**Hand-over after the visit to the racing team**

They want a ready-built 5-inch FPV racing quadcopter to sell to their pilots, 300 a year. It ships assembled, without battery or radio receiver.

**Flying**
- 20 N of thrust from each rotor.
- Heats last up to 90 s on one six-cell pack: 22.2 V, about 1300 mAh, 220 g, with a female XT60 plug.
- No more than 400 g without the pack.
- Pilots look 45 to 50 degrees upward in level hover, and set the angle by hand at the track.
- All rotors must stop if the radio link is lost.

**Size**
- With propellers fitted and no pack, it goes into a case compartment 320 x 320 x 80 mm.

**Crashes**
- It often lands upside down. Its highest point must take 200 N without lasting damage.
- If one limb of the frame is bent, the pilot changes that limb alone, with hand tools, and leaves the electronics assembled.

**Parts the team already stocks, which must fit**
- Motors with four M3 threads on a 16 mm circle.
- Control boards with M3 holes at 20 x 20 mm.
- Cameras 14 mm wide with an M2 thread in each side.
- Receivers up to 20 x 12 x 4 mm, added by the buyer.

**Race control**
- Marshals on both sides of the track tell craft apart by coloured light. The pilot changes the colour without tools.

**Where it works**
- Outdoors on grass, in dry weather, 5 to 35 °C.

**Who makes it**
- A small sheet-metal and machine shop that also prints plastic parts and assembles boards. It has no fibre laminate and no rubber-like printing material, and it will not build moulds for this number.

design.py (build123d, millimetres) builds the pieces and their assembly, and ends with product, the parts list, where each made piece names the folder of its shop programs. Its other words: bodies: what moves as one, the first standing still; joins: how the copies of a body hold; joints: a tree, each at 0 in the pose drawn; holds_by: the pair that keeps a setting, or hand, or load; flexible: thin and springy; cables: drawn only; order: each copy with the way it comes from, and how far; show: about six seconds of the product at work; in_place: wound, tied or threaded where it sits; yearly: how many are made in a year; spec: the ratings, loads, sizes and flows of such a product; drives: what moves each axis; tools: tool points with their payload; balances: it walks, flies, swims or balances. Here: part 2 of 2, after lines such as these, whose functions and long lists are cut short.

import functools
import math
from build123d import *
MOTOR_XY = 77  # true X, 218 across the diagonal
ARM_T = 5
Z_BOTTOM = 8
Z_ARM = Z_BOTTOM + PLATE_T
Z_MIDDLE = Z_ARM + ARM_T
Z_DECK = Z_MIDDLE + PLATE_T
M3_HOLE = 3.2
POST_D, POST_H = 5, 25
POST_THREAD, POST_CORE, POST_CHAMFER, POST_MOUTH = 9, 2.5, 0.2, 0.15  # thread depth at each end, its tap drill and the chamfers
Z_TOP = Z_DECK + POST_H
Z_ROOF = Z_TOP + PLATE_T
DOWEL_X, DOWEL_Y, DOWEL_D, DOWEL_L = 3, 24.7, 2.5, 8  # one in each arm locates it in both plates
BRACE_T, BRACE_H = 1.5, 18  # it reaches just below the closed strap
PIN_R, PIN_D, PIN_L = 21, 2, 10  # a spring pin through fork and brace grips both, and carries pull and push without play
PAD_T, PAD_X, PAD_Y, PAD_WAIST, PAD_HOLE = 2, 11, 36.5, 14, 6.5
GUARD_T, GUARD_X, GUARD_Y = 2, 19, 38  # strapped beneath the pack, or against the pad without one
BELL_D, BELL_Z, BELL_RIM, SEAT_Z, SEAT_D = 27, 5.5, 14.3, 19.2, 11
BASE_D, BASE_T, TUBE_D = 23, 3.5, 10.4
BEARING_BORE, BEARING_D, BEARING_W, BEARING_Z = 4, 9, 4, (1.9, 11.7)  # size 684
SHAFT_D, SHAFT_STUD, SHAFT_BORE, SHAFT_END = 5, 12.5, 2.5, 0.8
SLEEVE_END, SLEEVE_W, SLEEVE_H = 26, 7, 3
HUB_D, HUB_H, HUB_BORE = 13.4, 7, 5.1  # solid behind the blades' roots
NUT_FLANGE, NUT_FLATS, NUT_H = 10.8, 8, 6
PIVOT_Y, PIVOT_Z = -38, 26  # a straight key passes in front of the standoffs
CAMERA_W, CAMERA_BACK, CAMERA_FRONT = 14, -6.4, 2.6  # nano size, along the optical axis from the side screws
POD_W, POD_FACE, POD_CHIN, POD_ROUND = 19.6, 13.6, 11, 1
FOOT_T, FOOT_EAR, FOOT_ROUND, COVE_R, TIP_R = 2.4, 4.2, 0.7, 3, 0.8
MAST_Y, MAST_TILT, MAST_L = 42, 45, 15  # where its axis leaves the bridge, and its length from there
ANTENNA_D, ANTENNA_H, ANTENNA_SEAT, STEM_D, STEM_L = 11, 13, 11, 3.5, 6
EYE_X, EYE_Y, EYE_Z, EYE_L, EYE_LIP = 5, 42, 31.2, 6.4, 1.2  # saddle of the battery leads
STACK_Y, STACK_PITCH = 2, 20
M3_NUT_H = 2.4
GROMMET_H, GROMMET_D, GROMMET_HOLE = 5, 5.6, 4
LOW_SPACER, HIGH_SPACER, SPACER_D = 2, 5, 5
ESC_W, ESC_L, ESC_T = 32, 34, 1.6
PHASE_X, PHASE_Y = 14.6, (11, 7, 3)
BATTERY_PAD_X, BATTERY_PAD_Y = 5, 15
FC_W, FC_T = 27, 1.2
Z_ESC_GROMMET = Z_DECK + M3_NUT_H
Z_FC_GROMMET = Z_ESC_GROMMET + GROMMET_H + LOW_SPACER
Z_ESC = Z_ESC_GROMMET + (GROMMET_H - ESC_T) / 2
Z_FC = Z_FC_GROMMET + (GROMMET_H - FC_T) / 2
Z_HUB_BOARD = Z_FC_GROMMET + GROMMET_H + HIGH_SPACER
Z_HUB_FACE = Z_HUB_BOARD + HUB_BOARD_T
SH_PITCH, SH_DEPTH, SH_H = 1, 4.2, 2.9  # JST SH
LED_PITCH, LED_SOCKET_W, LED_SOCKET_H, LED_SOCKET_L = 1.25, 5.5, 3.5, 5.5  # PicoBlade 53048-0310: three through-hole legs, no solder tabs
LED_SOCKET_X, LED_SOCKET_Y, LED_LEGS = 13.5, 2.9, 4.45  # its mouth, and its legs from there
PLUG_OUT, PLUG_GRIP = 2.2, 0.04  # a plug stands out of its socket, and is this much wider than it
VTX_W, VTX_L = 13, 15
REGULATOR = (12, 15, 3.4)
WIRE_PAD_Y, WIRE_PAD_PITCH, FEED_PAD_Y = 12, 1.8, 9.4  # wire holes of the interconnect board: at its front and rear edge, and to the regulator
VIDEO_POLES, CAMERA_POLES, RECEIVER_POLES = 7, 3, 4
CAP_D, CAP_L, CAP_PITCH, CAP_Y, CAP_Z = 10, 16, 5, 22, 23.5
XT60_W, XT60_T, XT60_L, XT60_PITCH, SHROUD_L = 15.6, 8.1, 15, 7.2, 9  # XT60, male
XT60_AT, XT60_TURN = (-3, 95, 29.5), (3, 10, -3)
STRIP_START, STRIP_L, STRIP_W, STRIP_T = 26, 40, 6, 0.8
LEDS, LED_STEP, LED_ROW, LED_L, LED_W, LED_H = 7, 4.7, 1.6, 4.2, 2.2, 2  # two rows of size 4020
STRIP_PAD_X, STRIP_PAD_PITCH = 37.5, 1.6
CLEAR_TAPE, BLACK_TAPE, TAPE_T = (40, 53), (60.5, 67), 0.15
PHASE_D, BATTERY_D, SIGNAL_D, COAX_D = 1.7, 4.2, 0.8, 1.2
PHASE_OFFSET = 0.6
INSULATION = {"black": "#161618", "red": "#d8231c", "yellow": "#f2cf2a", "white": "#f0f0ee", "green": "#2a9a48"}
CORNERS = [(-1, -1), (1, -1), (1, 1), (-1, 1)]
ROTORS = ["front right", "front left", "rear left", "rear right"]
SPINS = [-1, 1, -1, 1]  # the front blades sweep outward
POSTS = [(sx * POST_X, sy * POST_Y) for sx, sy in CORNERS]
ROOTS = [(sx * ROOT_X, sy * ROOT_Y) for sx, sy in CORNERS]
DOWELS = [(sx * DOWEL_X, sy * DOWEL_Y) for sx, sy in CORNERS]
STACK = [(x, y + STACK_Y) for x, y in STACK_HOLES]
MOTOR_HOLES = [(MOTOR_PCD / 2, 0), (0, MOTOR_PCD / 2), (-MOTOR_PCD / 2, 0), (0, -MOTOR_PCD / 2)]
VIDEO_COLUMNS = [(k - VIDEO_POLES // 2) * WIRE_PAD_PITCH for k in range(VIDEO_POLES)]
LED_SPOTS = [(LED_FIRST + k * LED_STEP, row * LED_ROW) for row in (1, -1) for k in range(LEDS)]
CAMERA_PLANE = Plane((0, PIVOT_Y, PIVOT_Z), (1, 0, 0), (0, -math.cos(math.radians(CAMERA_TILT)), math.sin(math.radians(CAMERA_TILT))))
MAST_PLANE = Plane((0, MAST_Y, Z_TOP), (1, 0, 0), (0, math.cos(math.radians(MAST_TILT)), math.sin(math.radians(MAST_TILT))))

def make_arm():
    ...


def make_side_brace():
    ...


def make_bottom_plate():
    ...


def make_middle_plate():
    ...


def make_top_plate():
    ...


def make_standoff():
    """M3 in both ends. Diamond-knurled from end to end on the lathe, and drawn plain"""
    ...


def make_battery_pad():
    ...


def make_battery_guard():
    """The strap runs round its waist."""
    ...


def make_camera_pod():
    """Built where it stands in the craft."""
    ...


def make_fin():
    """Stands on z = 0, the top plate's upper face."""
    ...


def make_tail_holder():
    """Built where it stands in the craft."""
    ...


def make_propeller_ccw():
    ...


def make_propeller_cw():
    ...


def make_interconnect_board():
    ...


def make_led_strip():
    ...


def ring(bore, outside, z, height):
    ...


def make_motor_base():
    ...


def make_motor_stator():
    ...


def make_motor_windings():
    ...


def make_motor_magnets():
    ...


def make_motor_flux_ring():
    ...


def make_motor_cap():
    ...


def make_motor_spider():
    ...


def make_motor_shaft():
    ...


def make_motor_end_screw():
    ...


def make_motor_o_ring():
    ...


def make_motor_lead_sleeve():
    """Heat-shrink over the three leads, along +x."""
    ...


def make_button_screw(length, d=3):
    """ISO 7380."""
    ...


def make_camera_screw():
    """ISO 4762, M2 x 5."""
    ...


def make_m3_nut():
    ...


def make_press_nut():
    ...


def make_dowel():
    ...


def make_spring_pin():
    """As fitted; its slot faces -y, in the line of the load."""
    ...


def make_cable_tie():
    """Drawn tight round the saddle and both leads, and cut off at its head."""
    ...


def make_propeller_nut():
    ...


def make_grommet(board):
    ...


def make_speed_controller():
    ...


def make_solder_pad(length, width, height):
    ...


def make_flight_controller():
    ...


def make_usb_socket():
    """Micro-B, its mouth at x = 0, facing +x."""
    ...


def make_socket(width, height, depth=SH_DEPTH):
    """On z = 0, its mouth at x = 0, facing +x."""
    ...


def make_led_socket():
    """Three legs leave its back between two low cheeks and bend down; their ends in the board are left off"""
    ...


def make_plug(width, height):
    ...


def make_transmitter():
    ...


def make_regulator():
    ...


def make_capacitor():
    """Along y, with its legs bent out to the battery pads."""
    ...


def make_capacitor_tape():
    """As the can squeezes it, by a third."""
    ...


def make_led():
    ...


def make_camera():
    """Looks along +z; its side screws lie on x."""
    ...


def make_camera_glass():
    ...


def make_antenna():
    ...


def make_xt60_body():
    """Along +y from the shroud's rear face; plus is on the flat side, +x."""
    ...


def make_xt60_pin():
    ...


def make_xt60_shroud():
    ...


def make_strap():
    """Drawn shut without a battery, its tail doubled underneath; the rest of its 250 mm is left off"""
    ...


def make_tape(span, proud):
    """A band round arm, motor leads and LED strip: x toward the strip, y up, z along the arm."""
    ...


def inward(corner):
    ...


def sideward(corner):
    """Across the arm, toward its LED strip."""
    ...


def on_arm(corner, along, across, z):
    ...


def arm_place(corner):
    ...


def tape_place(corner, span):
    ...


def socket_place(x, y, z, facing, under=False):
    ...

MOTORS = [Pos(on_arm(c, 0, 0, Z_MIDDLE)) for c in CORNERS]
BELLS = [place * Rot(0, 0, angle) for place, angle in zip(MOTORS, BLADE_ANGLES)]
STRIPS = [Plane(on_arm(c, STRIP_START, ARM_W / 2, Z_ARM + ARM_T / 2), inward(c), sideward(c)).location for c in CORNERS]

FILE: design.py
LED_SOCKETS = [socket_place(sx * LED_SOCKET_X, sy * LED_SOCKET_Y, Z_HUB_FACE, 90 - 90 * sx) for sx, sy in CORNERS]
HARNESS_SOCKETS = [socket_place(0, -ESC_L / 2, Z_ESC, -90, True), socket_place(0, -FC_W / 2, Z_FC, -90, True)]
CAMERA_SOCKET = socket_place(0, -FC_W / 2, Z_FC + FC_T, -90)
VIDEO_SOCKET = socket_place(0, FC_W / 2, Z_FC + FC_T, 90)
CAMERA_SOCKET_W, VIDEO_SOCKET_W, RECEIVER_SOCKET_W = ((poles + 2) * SH_PITCH for poles in (CAMERA_POLES, VIDEO_POLES, RECEIVER_POLES))
XT60 = Pos(XT60_AT) * Rot(*XT60_TURN)
FLIP = Rot(180, 0, 0)
Z_ESC_FACE = Z_ESC + ESC_T

if __name__ == "__main__":
    arm, brace, standoff, strip, led = make_arm(), make_side_brace(), make_standoff(), make_led_strip(), make_led()
    cw, ccw, propeller_nut, m3_nut, press_nut = make_propeller_cw(), make_propeller_ccw(), make_propeller_nut(), make_m3_nut(), make_press_nut()
    dowel, spring_pin = make_dowel(), make_spring_pin()
    screw = {length: make_button_screw(length) for length in (8, 10, 12, 16, 25)}
    base, stator, windings, sleeve = make_motor_base(), make_motor_stator(), make_motor_windings(), make_motor_lead_sleeve()
    cap, spider, flux_ring, magnets, shaft = make_motor_cap(), make_motor_spider(), make_motor_flux_ring(), make_motor_magnets(), make_motor_shaft()
    outer_ring, inner_ring = ring(5.7, BEARING_D, 0, BEARING_W), ring(BEARING_BORE, 5.6, 0, BEARING_W)
    end_screw, o_ring, washer = make_motor_end_screw(), make_motor_o_ring(), ring(BEARING_BORE, 5.6, BEARING_Z[0] - 0.3, 0.3)
    esc_grommet, fc_grommet = make_grommet(ESC_T), make_grommet(FC_T)
    low_spacer, high_spacer = ring(M3_HOLE, SPACER_D, 0, LOW_SPACER), ring(M3_HOLE, SPACER_D, 0, HIGH_SPACER)
    phase_pad, battery_pad = make_solder_pad(2.8, 3, 1.8), make_solder_pad(5, 3.4, 2.4)
    led_socket, led_plug = make_led_socket(), make_plug(LED_SOCKET_W, LED_SOCKET_H)
    harness_socket, harness_plug = make_socket(10 * SH_PITCH, SH_H), make_plug(10 * SH_PITCH, SH_H)
    clear_tape, black_tape, pin, camera_screw = make_tape(CLEAR_TAPE, LED_H), make_tape(BLACK_TAPE, 1.1), make_xt60_pin(), make_camera_screw()
    assembly = Compound(children=[
        Pos(0, 0, Z_BOTTOM) * make_bottom_plate(),  # Bottom plate-1
        Pos(0, 0, Z_MIDDLE) * make_middle_plate(),  # Middle plate-1
        Pos(0, 0, Z_TOP) * make_top_plate(),  # Top plate-1
        *[arm_place(c) * arm for c in CORNERS],  # Arm
        *[Plane.YZ.offset(sx * MOTOR_XY - BRACE_T / 2).location * brace for sx in (-1, 1)],  # Side brace
        *[Pos(sx * MOTOR_XY + PIN_L / 2, sy * (MOTOR_XY - PIN_R), Z_ARM + ARM_T / 2) * Rot(0, 90, 0) * spring_pin for sx, sy in CORNERS],  # Brace pin
        *[Pos(x, y, Z_ARM + (ARM_T - DOWEL_L) / 2) * dowel for x, y in DOWELS],  # Arm dowel
        *[Pos(x, y, Z_DECK) * standoff for x, y in POSTS],  # Standoff
        *[Pos(x, y, Z_DECK) * press_nut for x, y in ROOTS],  # Press nut
        *[Pos(x, y, Z_BOTTOM) * FLIP * screw[12] for x, y in ROOTS],  # Inner arm screw
        *[Pos(x, y, Z_BOTTOM) * FLIP * screw[16] for x, y in POSTS],  # Outer arm screw
        *[Pos(x, y, Z_ROOF + FOOT_T) * screw[10] for x, y in POSTS[:2]],  # Front top screw
        *[Pos(x, y, Z_ROOF) * screw[8] for x, y in POSTS[2:]],  # Rear top screw
        Pos(0, 0, Z_BOTTOM - PAD_T) * make_battery_pad(),  # Battery pad-1
        Pos(0, 0, Z_BOTTOM - PAD_T - GUARD_T) * make_battery_guard(),  # Battery guard-1
        Pos(0, 0, 0) * make_strap(),  # Battery strap-1
        Pos(0, 0, 0) * make_camera_pod(),  # Camera pod-1
        Pos(0, 0, Z_ROOF) * make_fin(),  # Fin-1
        Pos(0, 0, 0) * make_tail_holder(),  # Tail holder-1
        Pos(0, EYE_Y, EYE_Z) * make_cable_tie(),  # Cable tie-1
        *[place * base for place in MOTORS],  # Motor base
        *[place * stator for place in MOTORS],  # Motor stator
        *[place * windings for place in MOTORS],  # Motor windings
        *[Plane(on_arm(c, 0, 0, Z_MIDDLE), inward(c), (0, 0, 1)).location * sleeve for c in CORNERS],  # Motor lead sleeve
        *[place * Pos(0, 0, z) * outer_ring for place in MOTORS for z in BEARING_Z],  # Motor bearing outer ring
        *[place * Pos(0, 0, z) * inner_ring for place in MOTORS for z in BEARING_Z],  # Motor bearing inner ring
        *[place * cap for place in BELLS],  # Motor bell
        *[place * spider for place in BELLS],  # Motor spider
        *[place * flux_ring for place in BELLS],  # Motor flux ring
        *[place * magnets for place in BELLS],  # Motor magnets
        *[place * shaft for place in BELLS],  # Motor shaft
        *[place * washer for place in BELLS],  # Motor washer
        *[place * o_ring for place in BELLS],  # Motor O-ring
        *[place * end_screw for place in BELLS],  # Motor end screw
        *[place * Pos(x, y, -ARM_T) * FLIP * screw[8] for place in MOTORS for x, y in MOTOR_HOLES],  # Motor screw
        *[place * Pos(0, 0, SEAT_Z) * cw for place in BELLS[0::2]],  # Propeller CW
        *[place * Pos(0, 0, SEAT_Z) * ccw for place in BELLS[1::2]],  # Propeller CCW
        *[place * Pos(0, 0, SEAT_Z + HUB_H) * propeller_nut for place in BELLS],  # Propeller nut
        *[Pos(x, y, Z_MIDDLE) * FLIP * screw[25] for x, y in STACK],  # Stack screw
        *[Pos(x, y, Z_DECK) * m3_nut for x, y in STACK],  # Stack nut
        Pos(0, STACK_Y, Z_ESC) * make_speed_controller(),  # Speed controller-1
        *[Pos(x, y, Z_ESC_GROMMET) * esc_grommet for x, y in STACK],  # Speed controller grommet
        *[Pos(sx * PHASE_X, STACK_Y + sy * y, Z_ESC_FACE) * phase_pad for sx, sy in CORNERS for y in PHASE_Y],  # Phase terminal
        *[Pos(sx * BATTERY_PAD_X, STACK_Y + BATTERY_PAD_Y, Z_ESC_FACE) * battery_pad for sx in (-1, 1)],  # Battery terminal
        HARNESS_SOCKETS[0] * harness_socket,  # Speed controller socket-1
        Pos(0, CAP_Y, CAP_Z) * make_capacitor(),  # Capacitor-1
        Pos(0, CAP_Y + 1, Z_DECK) * make_capacitor_tape(),  # Capacitor tape-1
        *[Pos(x, y, Z_ESC_GROMMET + GROMMET_H) * low_spacer for x, y in STACK],  # Short spacer
        Pos(0, STACK_Y, Z_FC) * make_flight_controller(),  # Flight controller-1
        *[Pos(x, y, Z_FC_GROMMET) * fc_grommet for x, y in STACK],  # Flight controller grommet
        socket_place(-FC_W / 2 - 0.5, 0, Z_FC + FC_T, 180) * make_usb_socket(),  # USB socket-1
        HARNESS_SOCKETS[1] * harness_socket,  # Flight controller socket-1
        CAMERA_SOCKET * make_socket(CAMERA_SOCKET_W, SH_H),  # Camera socket-1
        VIDEO_SOCKET * make_socket(VIDEO_SOCKET_W, SH_H),  # Video socket-1
        socket_place(FC_W / 2, 0, Z_FC + FC_T, 0) * make_socket(RECEIVER_SOCKET_W, SH_H),  # Receiver socket-1
        *[place * harness_plug for place in HARNESS_SOCKETS],  # Harness plug
        CAMERA_SOCKET * make_plug(CAMERA_SOCKET_W, SH_H),  # Camera plug-1
        VIDEO_SOCKET * make_plug(VIDEO_SOCKET_W, SH_H),  # Video plug-1
        *[Pos(x, y, Z_FC_GROMMET + GROMMET_H) * high_spacer for x, y in STACK],  # Long spacer
        Pos(0, STACK_Y, Z_HUB_BOARD) * make_interconnect_board(),  # Interconnect board-1
        Pos(0, STACK_Y, Z_HUB_FACE) * make_transmitter(),  # Video transmitter-1
        Pos(0, STACK_Y, Z_HUB_BOARD) * make_regulator(),  # LED regulator-1
        *[place * led_socket for place in LED_SOCKETS],  # LED socket
        *[place * led_plug for place in LED_SOCKETS],  # LED plug
        *[Pos(x, y, Z_HUB_FACE) * m3_nut for x, y in STACK],  # Nylon nut
        *[place * strip for place in STRIPS],  # LED strip
        *[place * Pos(x, y, STRIP_T) * led for place in STRIPS for x, y in LED_SPOTS],  # LED
        *[tape_place(c, CLEAR_TAPE) * clear_tape for c in CORNERS],  # Clear tape
        *[tape_place(c, BLACK_TAPE) * black_tape for c in CORNERS],  # Black tape
        CAMERA_PLANE.location * make_camera(),  # Camera-1
        CAMERA_PLANE.location * make_camera_glass(),  # Camera lens-1
        *[Pos(sx * POD_W / 2, PIVOT_Y, PIVOT_Z) * Rot(0, 90 * sx, 0) * camera_screw for sx in (-1, 1)],  # Camera screw
        MAST_PLANE.offset(MAST_L - ANTENNA_SEAT).location * make_antenna(),  # Antenna-1
        XT60 * make_xt60_body(),  # Battery plug-1
        XT60 * make_xt60_shroud(),  # Battery plug shroud-1
        *[XT60 * Pos(sx * XT60_PITCH / 2, 0, 0) * pin for sx in (-1, 1)],  # Battery plug pin
    ])


def copies(name, count=4, first=1):
    return [f"{name}-{k}" for k in range(first, first + count)]


def route(*points, body="frame"):
    """Stations (place, direction) of a cable on one body."""
    return [[body, [round(v, 2) for v in Vector(at)], [round(v, 3) for v in Vector(way).normalized()]] for at, way in points]


def wire(d, colour, *stations):
    return {"d": d, "finish": f"{INSULATION[colour]} rubber", "through": [s for part in stations for s in part]}


def at_plug(place, across, height, way=1):
    """Where a wire leaves a plug (way 1) or enters it (-1)."""
    return (place * Pos(PLUG_OUT, across, height / 2)).position, place.x_axis.direction * way


def phase_lead(corner, k):
    """From the motor's sleeve along the arm, past the standoff, to its pad. Lead 0 is the one nearest the body."""
    sx, sy = corner
    across, z, pad = PHASE_OFFSET + (k - 1) * PHASE_D, Z_MIDDLE + PHASE_D / 2 + 0.05, STACK_Y + sy * PHASE_Y[k]
    return wire(PHASE_D, "black", route(
        (on_arm(corner, SLEEVE_END, across, z), inward(corner)),
        (on_arm(corner, BLACK_TAPE[1] - 0.5, across, z), inward(corner)),
        ((sx * (18.3 + 1.4 * k), sy * (28.8 - 1.4 * k), Z_DECK + 2.2 + 0.2 * k), (-0.5 * sx, -sy, 0.8)),
        ((sx * (14.7 + k), STACK_Y + sy * (ESC_L / 2 + 1.5 - 0.3 * k), Z_ESC_FACE + 0.8 + 2.2 * k), (-0.2 * sx, -sy, 0.5 + 0.1 * k)),
        ((sx * (PHASE_X + 0.5), pad, Z_ESC_FACE + 2), (0.4 * k * sx, -sy, -0.45 * k))))


def light_lead(index, k, colour):
    """From the strip's pads up to its plug."""
    corner = sx, sy = CORNERS[index]
    start = STRIPS[index] * Pos(STRIP_PAD_X, (k - 1) * STRIP_PAD_PITCH, STRIP_T + SIGNAL_D / 2)
    shift = (start.position.Z - Z_ARM - ARM_T / 2) / STRIP_PAD_PITCH
    end, way = at_plug(LED_SOCKETS[index], (k - 1) * LED_PITCH, LED_SOCKET_H, -1)
    return wire(SIGNAL_D, colour, route(
        (start.position, inward(corner)),
        (start.position + inward(corner) * 4, inward(corner)),
        ((sx * (20 - 0.5 * shift), sy * (24.7 + 0.6 * shift), Z_DECK + 0.1 + 0.5 * shift), (-1.2 * sx, -sy, 0.2)),
        ((sx * (16.8 + 0.8 * shift), STACK_Y + sy * (12.6 + 1.9 * shift), 26 + 0.3 * shift), (-0.9 * sx, -sy, 1.1)),
        ((sx * (18.3 + 0.5 * shift), STACK_Y + sy * (3.9 - 0.8 * shift), end.Z - 0.6 + 0.1 * shift), (-1.3 * sx, -sy, 1)),
        (end, way)))


def battery_lead(sx, colour):
    pin = XT60 * Pos(sx * XT60_PITCH / 2, 3, 0)
    return wire(BATTERY_D, colour, route(
        ((sx * (BATTERY_PAD_X + 1.4), STACK_Y + BATTERY_PAD_Y + 1, Z_ESC_FACE + 2.6), (0.1 * sx, 1, 0.2)),
        ((sx * 6.6, 28, 29), (-0.1 * sx, 1, 0.4)),
        ((sx * EYE_X, EYE_Y - EYE_L / 2 - 0.5, EYE_Z), (0, 1, 0)),
        ((sx * EYE_X, EYE_Y + EYE_L / 2 + 0.5, EYE_Z), (0, 1, 0)),
        ((sx * 4.4 - 2.2, 62, 29.5), (0, 1, -0.08)),
        ((pin * Pos(0, -5, 0)).position, pin.y_axis.direction),
        (pin.position, pin.y_axis.direction)))


def harness_wire(k, colour):
    across = (k - 3.5) * SH_PITCH
    low, high = at_plug(HARNESS_SOCKETS[0], across, SH_H), at_plug(HARNESS_SOCKETS[1], across, SH_H, -1)
    rise = (high[0].Z - low[0].Z) / 2
    return wire(SIGNAL_D, colour, route(low, (low[0] + Vector(0, -rise, rise), (0, 0, 1)), (low[0] + Vector(0, 0, 2 * rise), (0, 1, 0)), high))


def video_wire(k, colour):
    start = at_plug(VIDEO_SOCKET, (VIDEO_POLES // 2 - k) * SH_PITCH, SH_H)
    x, z = VIDEO_COLUMNS[k], Z_HUB_FACE + SIGNAL_D / 2
    rise = (z - start[0].Z) / 2
    return wire(SIGNAL_D, colour, route(start, (((x + start[0].X) / 2, start[0].Y + rise, z - rise), (0, 0, 1)), ((x, start[0].Y, z), (0, -1, 0)), ((x, STACK_Y + WIRE_PAD_Y, z), (0, -1, 0))))


def camera_wire(k, colour):
    start = CAMERA_PLANE.from_local_coords(((k - 1) * SH_PITCH, CAMERA_W / 2 - 1.5, CAMERA_BACK - SIGNAL_D / 2))
    slack = (start.X, -22.5, Z_FC + 5.2), (0, 1, 0)
    return wire(SIGNAL_D, colour, route((start, CAMERA_PLANE.y_dir), body="camera"), route(slack, at_plug(CAMERA_SOCKET, (k - 1) * SH_PITCH, SH_H, -1)))


def regulator_wire(x, pad_y, colour):
    """From an end of the regulator to its hole in the board that it is stuck under."""
    way, z = math.copysign(1, pad_y), Z_HUB_BOARD - SIGNAL_D / 2
    return wire(SIGNAL_D, colour, route(((x, STACK_Y + way * REGULATOR[1] / 2, z - 0.1), (0, way, 0)), ((x, STACK_Y + pad_y, z), (0, way, 0))))


def coax():
    foot = MAST_PLANE.from_local_coords((0, 0, MAST_L - ANTENNA_SEAT - STEM_L))
    down = -MAST_PLANE.z_dir
    return wire(COAX_D, "black", route((foot, down), (foot + down * 8, down), ((0, 28, 33.2), (0, -1, 0.1)), ((0, 18, Z_HUB_FACE + 2.2), (0, -1, 0.1)), ((0, STACK_Y + VTX_L / 2 - 0.5, Z_HUB_FACE + 2.2), (0, -1, 0))))


MOTOR = "brushless outrunner motor 2207.5, 1950 KV, 25.2 V 45 A, shaft 5"
ESC = "four-in-one brushless speed controller 25.2 V 4 x 45 A, 20 x 20"
FC = "flight controller F7 with gyro and 5 V 2 A converter, 25.2 V, 20 x 20"
CAMERA = "nano FPV camera 14 mm with brass M2 inserts, 5 V 0.6 W"
PLUG = "XT60H battery plug, male, 60 A"
HARD_SHEET = {"material": "aluminium 7075-T6", "finish": "#1d1d20 anodised aluminium"}
SOFT_SHEET = {**HARD_SHEET, "material": "aluminium 6061-T6"}  # flows into the undercut of a clinch nut
PRINT = {"material": "PA12", "finish": "#f5850f plastic"}


def bought(name, material, finish, grams, threads=()):
    return {"bought": name, "material": material, "finish": finish, "grams": grams, **({"threads": list(threads)} if threads else {})}


def thread(d, pitch, start, end, male=False):
    return {"male": male, "d": d, "pitch": pitch, "from": list(start), "to": list(end)}


def motor_fixed(k):
    return [f"Motor {name}-{k}" for name in ("base", "stator", "windings", "lead sleeve")] + copies("Motor bearing outer ring", 2, 2 * k - 1)


def motor_turning(k):
    return [f"Motor {name}-{k}" for name in ("bell", "spider", "flux ring", "magnets", "shaft", "washer", "O-ring", "end screw")] + copies("Motor bearing inner ring", 2, 2 * k - 1)


def put(names, way=None, travel=20):
    names = [names] if isinstance(names, str) else names
    return {"put": names, "from": list(way), "travel": travel} if way else {"put": names}


ABOVE, BELOW = (0, 0, 1), (0, 0, -1)
PROPELLERS = ["Propeller CW-1", "Propeller CCW-1", "Propeller CW-2", "Propeller CCW-2"]
SIDES = [("right side", 1, 1, 4), ("left side", 2, 2, 3)]  # brace, front arm, rear arm
STRIP_LEDS = [copies("LED", 2 * LEDS, 2 * LEDS * k + 1) for k in range(4)]

product = {
    "name": "5-inch FPV racing quadcopter",
    "yearly": 300,
    "balances": True,  # it flies
    "pieces": {
        "Bottom plate": {"folder": "bottom_plate", **SOFT_SHEET},
        "Middle plate": {"folder": "middle_plate", **SOFT_SHEET},
        "Top plate": {"folder": "top_plate", **HARD_SHEET},
        "Arm": {"folder": "arm", **HARD_SHEET},
        "Side brace": {"folder": "side_brace", **HARD_SHEET},
        "Standoff": {"folder": "standoff", "material": "aluminium 6061-T6", "finish": "#9b3d96 anodised aluminium",
                     "threads": [thread(3, 0.5, (0, 0, 0), (0, 0, POST_THREAD)), thread(3, 0.5, (0, 0, POST_H), (0, 0, POST_H - POST_THREAD))]},
        "Battery pad": {"folder": "battery_pad", "material": "rubber", "finish": "#e0231c rubber"},
        "Battery guard": {"folder": "battery_guard", **HARD_SHEET},
        "Camera pod": {"folder": "camera_pod", **PRINT},
        "Fin": {"folder": "fin", **PRINT},
        "Tail holder": {"folder": "tail_holder", **PRINT},
        "Interconnect board": {"folder": "interconnect_board", "material": "FR4", "finish": "black plastic"},
        "LED strip": {"folder": "led_strip", "material": "FR4", "finish": "black plastic"},
        "Propeller CW": bought("three-blade racing propeller 5.1 x 4.6 inch, clockwise, bore 5, balanced", "PC", "#ff9200 clear plastic", 3.5),
        "Propeller CCW": bought("three-blade racing propeller 5.1 x 4.6 inch, anticlockwise, bore 5, balanced", "PC", "#ff9200 clear plastic", 3.5),
        "Press nut": {"bought": "CLINCH M3"},
        "Arm dowel": {"bought": "ISO2338 2.5x8"},
        "Brace pin": {**bought("slotted spring pin ISO 8752 2 x 10, heavy duty, 2.82 kN", "spring steel", "oiled spring steel", 0.15), "flexible": True},
        "Cable tie": {**bought("cable tie 2.5 x 100, nylon, 80 N", "PA66", "black plastic", 0.3), "flexible": True},
        "Inner arm screw": {"bought": "ISO7380 M3x12"},
        "Outer arm screw": {"bought": "ISO7380 M3x16"},
        "Front top screw": {"bought": "ISO7380 M3x10", "finish": "stainless steel"},
        "Rear top screw": {"bought": "ISO7380 M3x8", "finish": "stainless steel"},
        "Motor screw": {"bought": "ISO7380 M3x8", "finish": "blackened steel"},
        "Stack screw": {"bought": "ISO7380 M3x25", "finish": "blackened steel"},
        "Stack nut": {"bought": "ISO4032 M3"},
        "Camera screw": {"bought": "ISO4762 M2x5"},
        "Nylon nut": bought("nylon hexagon nut M3", "PA6", "black plastic", 0.05, [thread(3, 0.5, (0, 0, 0), (0, 0, M3_NUT_H))]),
        "Short spacer": bought("nylon spacer sleeve M3 x 2", "PA6", "black plastic", 0.03),
        "Long spacer": bought("nylon spacer sleeve M3 x 5", "PA6", "black plastic", 0.07),
        "Propeller nut": bought("low-profile flanged nylon-insert lock nut M5", "steel", "#4a4644 steel", 1.5, [thread(5, 0.8, (0, 0, 0), (0, 0, NUT_H - 0.5))]),
        "Motor base": bought(MOTOR, "aluminium 7075", "black anodised", 3.2, [thread(3, 0.5, (x, y, 0), (x, y, BASE_T)) for x, y in MOTOR_HOLES]),
        "Motor stator": bought(MOTOR, "silicon steel", "#27452f paint", 7.2),
        "Motor windings": bought(MOTOR, "copper", "copper", 6),
        "Motor lead sleeve": bought(MOTOR, "polyolefin", "#242426 rubber", 0.5),
        "Motor bearing outer ring": bought(MOTOR, "bearing steel", "steel", 0.7),
        "Motor bearing inner ring": bought(MOTOR, "bearing steel", "steel", 0.3),
        "Motor bell": bought(MOTOR, "aluminium 7075", "#55555a anodised aluminium", 1.2),
        "Motor spider": bought(MOTOR, "aluminium 7075", "#c01822 anodised aluminium", 0.9),
        "Motor flux ring": bought(MOTOR, "steel", "#2c2c30 paint", 4),
        "Motor magnets": bought(MOTOR, "neodymium", "nickel", 5.8),
        "Motor shaft": bought(MOTOR, "titanium", "#55555a steel", 1.5, [thread(5, 0.8, (0, 0, SEAT_Z), (0, 0, SEAT_Z + SHAFT_STUD), True)]),
        "Motor washer": bought(MOTOR, "brass", "brass", 0.03),
        "Motor O-ring": bought(MOTOR, "rubber NBR", "black rubber", 0.02),
        "Motor end screw": bought(MOTOR, "steel", "steel", 0.4),
        "Speed controller": bought(ESC, "FR4", "#18181a plastic", 9),
        "Speed controller grommet": bought(ESC, "silicone", "black rubber", 0.1),
        "Phase terminal": bought(ESC, "tinned copper", "tin", 0.1),
        "Battery terminal": bought(ESC, "tinned copper", "tin", 0.3),
        "Speed controller socket": bought(ESC, "PA6", "#efe6d2 plastic", 0.15),
        "Flight controller": bought(FC, "FR4", "#18181a plastic", 4.5),
        "Flight controller grommet": bought(FC, "silicone", "black rubber", 0.1),
        "USB socket": bought(FC, "stainless steel", "stainless steel", 0.3),
        "Flight controller socket": bought(FC, "PA6", "#efe6d2 plastic", 0.15),
        "Camera socket": bought(FC, "PA6", "#efe6d2 plastic", 0.08),
        "Video socket": bought(FC, "PA6", "#efe6d2 plastic", 0.13),
        "Receiver socket": bought(FC, "PA6", "#efe6d2 plastic", 0.09),
        "Harness plug": bought("JST SH plug, 8 poles", "PA6", "white plastic", 0.1),
        "Camera plug": bought("JST SH plug, 3 poles", "PA6", "white plastic", 0.05),
        "Video plug": bought("JST SH plug, 7 poles", "PA6", "white plastic", 0.09),
        "Capacitor": bought("low-ESR electrolytic capacitor 470 uF 35 V, 10 x 16", "aluminium", "black plastic", 2),
        "Capacitor tape": bought("double-sided foam tape 2.2 mm", "foam", "#303032 rubber", 0.02),
        "Video transmitter": bought("nano video transmitter 5.8 GHz 350 mW, 5 V 2 W", "FR4", "nickel", 1.5),
        "LED regulator": bought("step-down regulator 25.2 V to 5 V 3 A, in heat-shrink", "FR4", "black plastic", 1.5),
        "LED socket": bought("board socket PicoBlade 53048-0310, 1.25 mm, 3 poles, side entry, through-hole, 1 A", "PA6", "#f0e2c8 plastic", 0.1),
        "LED plug": bought("crimp plug 1.25 mm, 3 poles, 1 A", "PA6", "white plastic", 0.06),
        "LED": bought("addressable RGB LED SK6812 4020, 5 V 0.15 W", "epoxy", "#f6efe6 plastic", 0.03),
        "Clear tape": {**bought("clear adhesive tape 13 mm", "PET", "clear", 0.07), "flexible": True},
        "Black tape": {**bought("black cloth tape", "fabric", "#222224 fabric", 0.06), "flexible": True},
        "Battery strap": {**bought("woven battery strap 250 x 20 x 1.8, silicone-faced", "fabric", "#202022 fabric", 6), "flexible": True},
        "Camera": bought(CAMERA, "ABS", "#141416 plastic", 4.2, [thread(2, 0.4, (sx * CAMERA_W / 2, 0, 0), (sx * (CAMERA_W / 2 - 3.5), 0, 0)) for sx in (-1, 1)]),
        "Camera lens": bought(CAMERA, "glass", "#1a2530 glass", 0.3),
        "Antenna": bought("5.8 GHz antenna, right-hand circular, 11 mm, U.FL", "ABS", "black plastic", 1.8),
        "Battery plug": bought(PLUG, "PA6", "#f8d534 plastic", 1.6),
        "Battery plug shroud": bought(PLUG, "PA6", "#55555c plastic", 0.7),
        "Battery plug pin": bought(PLUG, "brass", "gold", 1.1)},
    "bodies": {
        "frame": ["Bottom plate-1"],
        **{name: [*motor_turning(k), PROPELLERS[k - 1], f"Propeller nut-{k}"] for k, name in enumerate(ROTORS, 1)},
        "camera": ["Camera-1", "Camera lens-1", *copies("Camera screw", 2)]},
    "joins": [
        *[[nut, "Middle plate-1", "press"] for nut in copies("Press nut")],
        *[[f"{pin}-{k}", f"Arm-{k}", "press"] for pin in ("Arm dowel", "Brace pin") for k in range(1, 5)],
        *[[f"Brace pin-{k}", f"Side brace-{brace}", "press"] for _, brace, *arms in SIDES for k in arms],
        ["Battery pad-1", "Bottom plate-1", "glue"],  # self-adhesive, as are the tapes, strips and regulator
        ["Battery strap-1", "Bottom plate-1", "tie"],  # it closes by hook and loop
        ["Battery strap-1", "Battery guard-1", "tie"],
        ["Antenna-1", "Tail holder-1", "snap"],
        ["Cable tie-1", "Tail holder-1", "tie"],
        *[["Capacitor-1", pad, "solder"] for pad in copies("Battery terminal", 2)],
        *[["Capacitor tape-1", face, "glue"] for face in ("Middle plate-1", "Capacitor-1")],
        ["Harness plug-1", "Speed controller socket-1", "press"],
        ["Harness plug-2", "Flight controller socket-1", "press"],
        ["Camera plug-1", "Camera socket-1", "press"],
        ["Video plug-1", "Video socket-1", "press"],
        ["Video transmitter-1", "Interconnect board-1", "solder"],
        ["LED regulator-1", "Interconnect board-1", "glue"],
        *[[socket, "Interconnect board-1", "solder"] for socket in copies("LED socket")],
        *[[f"LED plug-{k}", f"LED socket-{k}", "press"] for k in range(1, 5)],
        *[[f"{name}-{k}", f"Arm-{k}", "glue"] for name in ("LED strip", "Clear tape", "Black tape") for k in range(1, 5)],
        *[[led, f"LED strip-{k}", "solder"] for k, leds in enumerate(STRIP_LEDS, 1) for led in leds]],
    "joints": [
        *[{"name": f"{name} rotor", "type": "hinge", "on": "frame", "moves": name, "at": list(place.position), "axis": [0, 0, 1]} for name, place in zip(ROTORS, MOTORS)],
        # 44 to 52 degrees up is what the pod's window leaves the lens; other angles take another pod
        {"name": "camera tilt", "type": "hinge", "on": "frame", "moves": "camera", "at": [0, PIVOT_Y, PIVOT_Z], "axis": [-1, 0, 0], "range": [-1, 7], "holds_by": ["Camera screw-1", "Camera pod-1"]}],
    # 0.0049 N m an ampere: 30 A steady, 45 A peak. The peak gives 20 N at 30,500 rpm standing, and 32,000 rpm in flight; hovering takes 0.015 N m
    "drives": [{"joint": f"{name} rotor", "by": [f"Motor stator-{k}", f"Motor magnets-{k}"], "rated": 0.15, "peak": 0.22, "speed": 192000, "brake": False} for k, name in enumerate(ROTORS, 1)],
    "tools": [{"on": "Battery pad-1", "at": [0, 0, Z_BOTTOM - PAD_T], "payload_kg": 0.22}],
    # Battery rail, 22.2 V (25.2 V full): the pilot's 6S pack, XT60, 12 AWG leads, speed controller and its capacitor.
    #   A race takes 30 to 40 A on average, within the plug's 60 A. 4 x 45 A flow only in punches of 2 s at most, which warm the leads by 30 K.
    #   Each motor: one channel of the speed controller, three 20 AWG leads. It brakes electrically and reads back-EMF: no brake, no encoder.
    #   Flight controller with its gyro, 0.7 A: the eight-wire harness (battery, ground, four throttles, current, telemetry).
    #   LED regulator, 0.45 A: two wires of the video plug, so that the interconnect board unplugs and lifts off.
    # 5 V 2 A from the flight controller: camera (three wires); transmitter (five wires of the video plug, with video, control and LED data; coax to the antenna);
    #   radio receiver, 0.1 A (the four-pole socket at the left edge: 5 V, ground, two serial lines).
    # 5 V 3 A from the LED regulator: interconnect board, four sockets, three wires to each strip, 0.4 A a strip at full white.
    # Stop: disarming or the failsafe shuts all four bridges off, and pulling the XT60 isolates the craft. There is no fuse or switch, as on any racer.
    # It is sold without battery and receiver, which must suit the pilot's radio. A receiver up to 20 x 12 x 4 is taped under the front of the top plate,
    #   above the camera's wires, and plugs in from the side; its aerial is tied under a front arm, below the propellers.
    "cables": [
        battery_lead(-1, "black"), battery_lead(1, "red"),
        *[phase_lead(corner, k) for corner in CORNERS for k in range(3)],
        *[light_lead(index, k, colour) for index in range(4) for k, colour in enumerate(("black", "red", "yellow"))],
        *[harness_wire(k, colour) for k, colour in enumerate(("red", "black", "white", "white", "white", "white", "yellow", "green"))],
        *[video_wire(k, colour) for k, colour in enumerate(("red", "black", "red", "black", "yellow", "white", "green"))],
        *[camera_wire(k, colour) for k, colour in enumerate(("red", "black", "yellow"))],
        regulator_wire(VIDEO_COLUMNS[0], FEED_PAD_Y, "red"), regulator_wire(VIDEO_COLUMNS[1], FEED_PAD_Y, "black"),
        regulator_wire(WIRE_PAD_PITCH, -WIRE_PAD_Y, "red"), regulator_wire(-WIRE_PAD_PITCH, -WIRE_PAD_Y, "black"), coax()],
    "order": [
        put("Middle plate-1"), put(copies("Press nut"), ABOVE), put(copies("Stack screw"), BELOW, 30), put(copies("Stack nut"), ABOVE, 30),
        # From here to the standoffs the frame lies on its back, deck and motor pads on blocks: each piece drops on to dowels, and each screw into its hole
        *[step for name, brace, front, rear in SIDES for step in (
            {"group": name, "steps": [put(f"Side brace-{brace}"), put(f"Arm-{front}", (0, -1, 0)), put(f"Arm-{rear}", (0, 1, 0)),
                                      put([f"Brace pin-{front}", f"Brace pin-{rear}"], (CORNERS[front - 1][0], 0, 0), 15), put([f"Arm dowel-{front}", f"Arm dowel-{rear}"], ABOVE)]},
            put(f"@{name}", BELOW))],
        put("Bottom plate-1", BELOW), put(copies("Inner arm screw"), BELOW), put(copies("Outer arm screw"), BELOW), put(copies("Standoff"), ABOVE, 30),
        *[step for k, corner in enumerate(CORNERS, 1) for step in (
            {"group": f"light {k}", "steps": [put(f"LED strip-{k}"), put(STRIP_LEDS[k - 1], sideward(corner), 10)]}, put(f"@light {k}", sideward(corner), 10),
            put(motor_fixed(k) + motor_turning(k), ABOVE, 30))],
        put(copies("Motor screw", 16), BELOW),
        {"group": "power", "steps": [
            put(["Speed controller-1", "Speed controller socket-1", *copies("Speed controller grommet"), *copies("Phase terminal", 12), *copies("Battery terminal", 2)]),
            put("Capacitor-1", (0, 1, 0)), put("Harness plug-1", (0, -1, 0))]},
        put("Capacitor tape-1", ABOVE), put("@power", ABOVE, 30), put(copies("Short spacer"), ABOVE),
        put(["Flight controller-1", "Flight controller socket-1", "Camera socket-1", "Video socket-1", "Receiver socket-1", "USB socket-1", *copies("Flight controller grommet")], ABOVE),
        put("Harness plug-2", (0, -1, 0), 30), put(copies("Long spacer"), ABOVE),
        {"group": "top board", "steps": [put("Interconnect board-1"), put(["Video transmitter-1", *copies("LED socket", 2)], ABOVE), put(copies("LED socket", 2, 3), ABOVE),
                                          put("LED regulator-1", BELOW)]},
        put("@top board", ABOVE), put(copies("Nylon nut"), ABOVE), put("Video plug-1", (0, 1, 0), 30),
        *[put(f"LED plug-{k}", (sx, 0, 0), 10) for k, (sx, _) in enumerate(CORNERS, 1)],
        {"put": copies("Clear tape") + copies("Black tape"), "in_place": "wound"},
        {"group": "nose", "steps": [put("Camera pod-1"), put(["Camera-1", "Camera lens-1"], -CAMERA_PLANE.z_dir, 30), put("Camera screw-1", (-1, 0, 0)), put("Camera screw-2", (1, 0, 0))]},
        put("@nose", ABOVE, 35), {"put": ["Camera plug-1"], "path": [[0, -4, 0], [0, 0, 20]]},
        {"group": "tail", "steps": [put("Tail holder-1"), put("Antenna-1", MAST_PLANE.z_dir, 25)]},
        put("@tail", ABOVE, 35),
        put(["Battery plug-1", "Battery plug shroud-1", *copies("Battery plug pin", 2)], (0, 1, 0)), {"put": ["Cable tie-1"], "in_place": "tied"},
        put("Top plate-1", ABOVE, 30), put("Fin-1", ABOVE), put(copies("Front top screw", 2) + copies("Rear top screw", 2), ABOVE),
        put("Battery pad-1", BELOW), put("Battery guard-1", BELOW), {"put": ["Battery strap-1"], "in_place": "threaded"},
        put(PROPELLERS, ABOVE), put(copies("Propeller nut"), ABOVE)],
    "show": [
        {"move": {"camera tilt": 6}, "seconds": 0.7},
        {"light": True, "seconds": 0.5},
        *[{"move": {f"{name} rotor": spin * 360 * turns[spin > 0] for name, spin in zip(ROTORS, SPINS)}, "seconds": seconds, "steady": True}
          for turns, seconds in (((1, 1), 1.2), ((5, 5), 2), ((10, 7), 1.8))]],
    "spec": {
        "grams": 322,
        "volts": 22.2,
        "mates": [["Motor base-1", "PCD 16"], ["Speed controller-1", "holes 20"]],
        # Full thrust, and a landing on the fin
        "loads": [*[{"on": f"Motor base-{k}", "newtons": 20, "way": [0, 0, 1]} for k in range(1, 5)], {"on": "Fin-1", "newtons": 200, "way": [0, 0, -1]}]}}
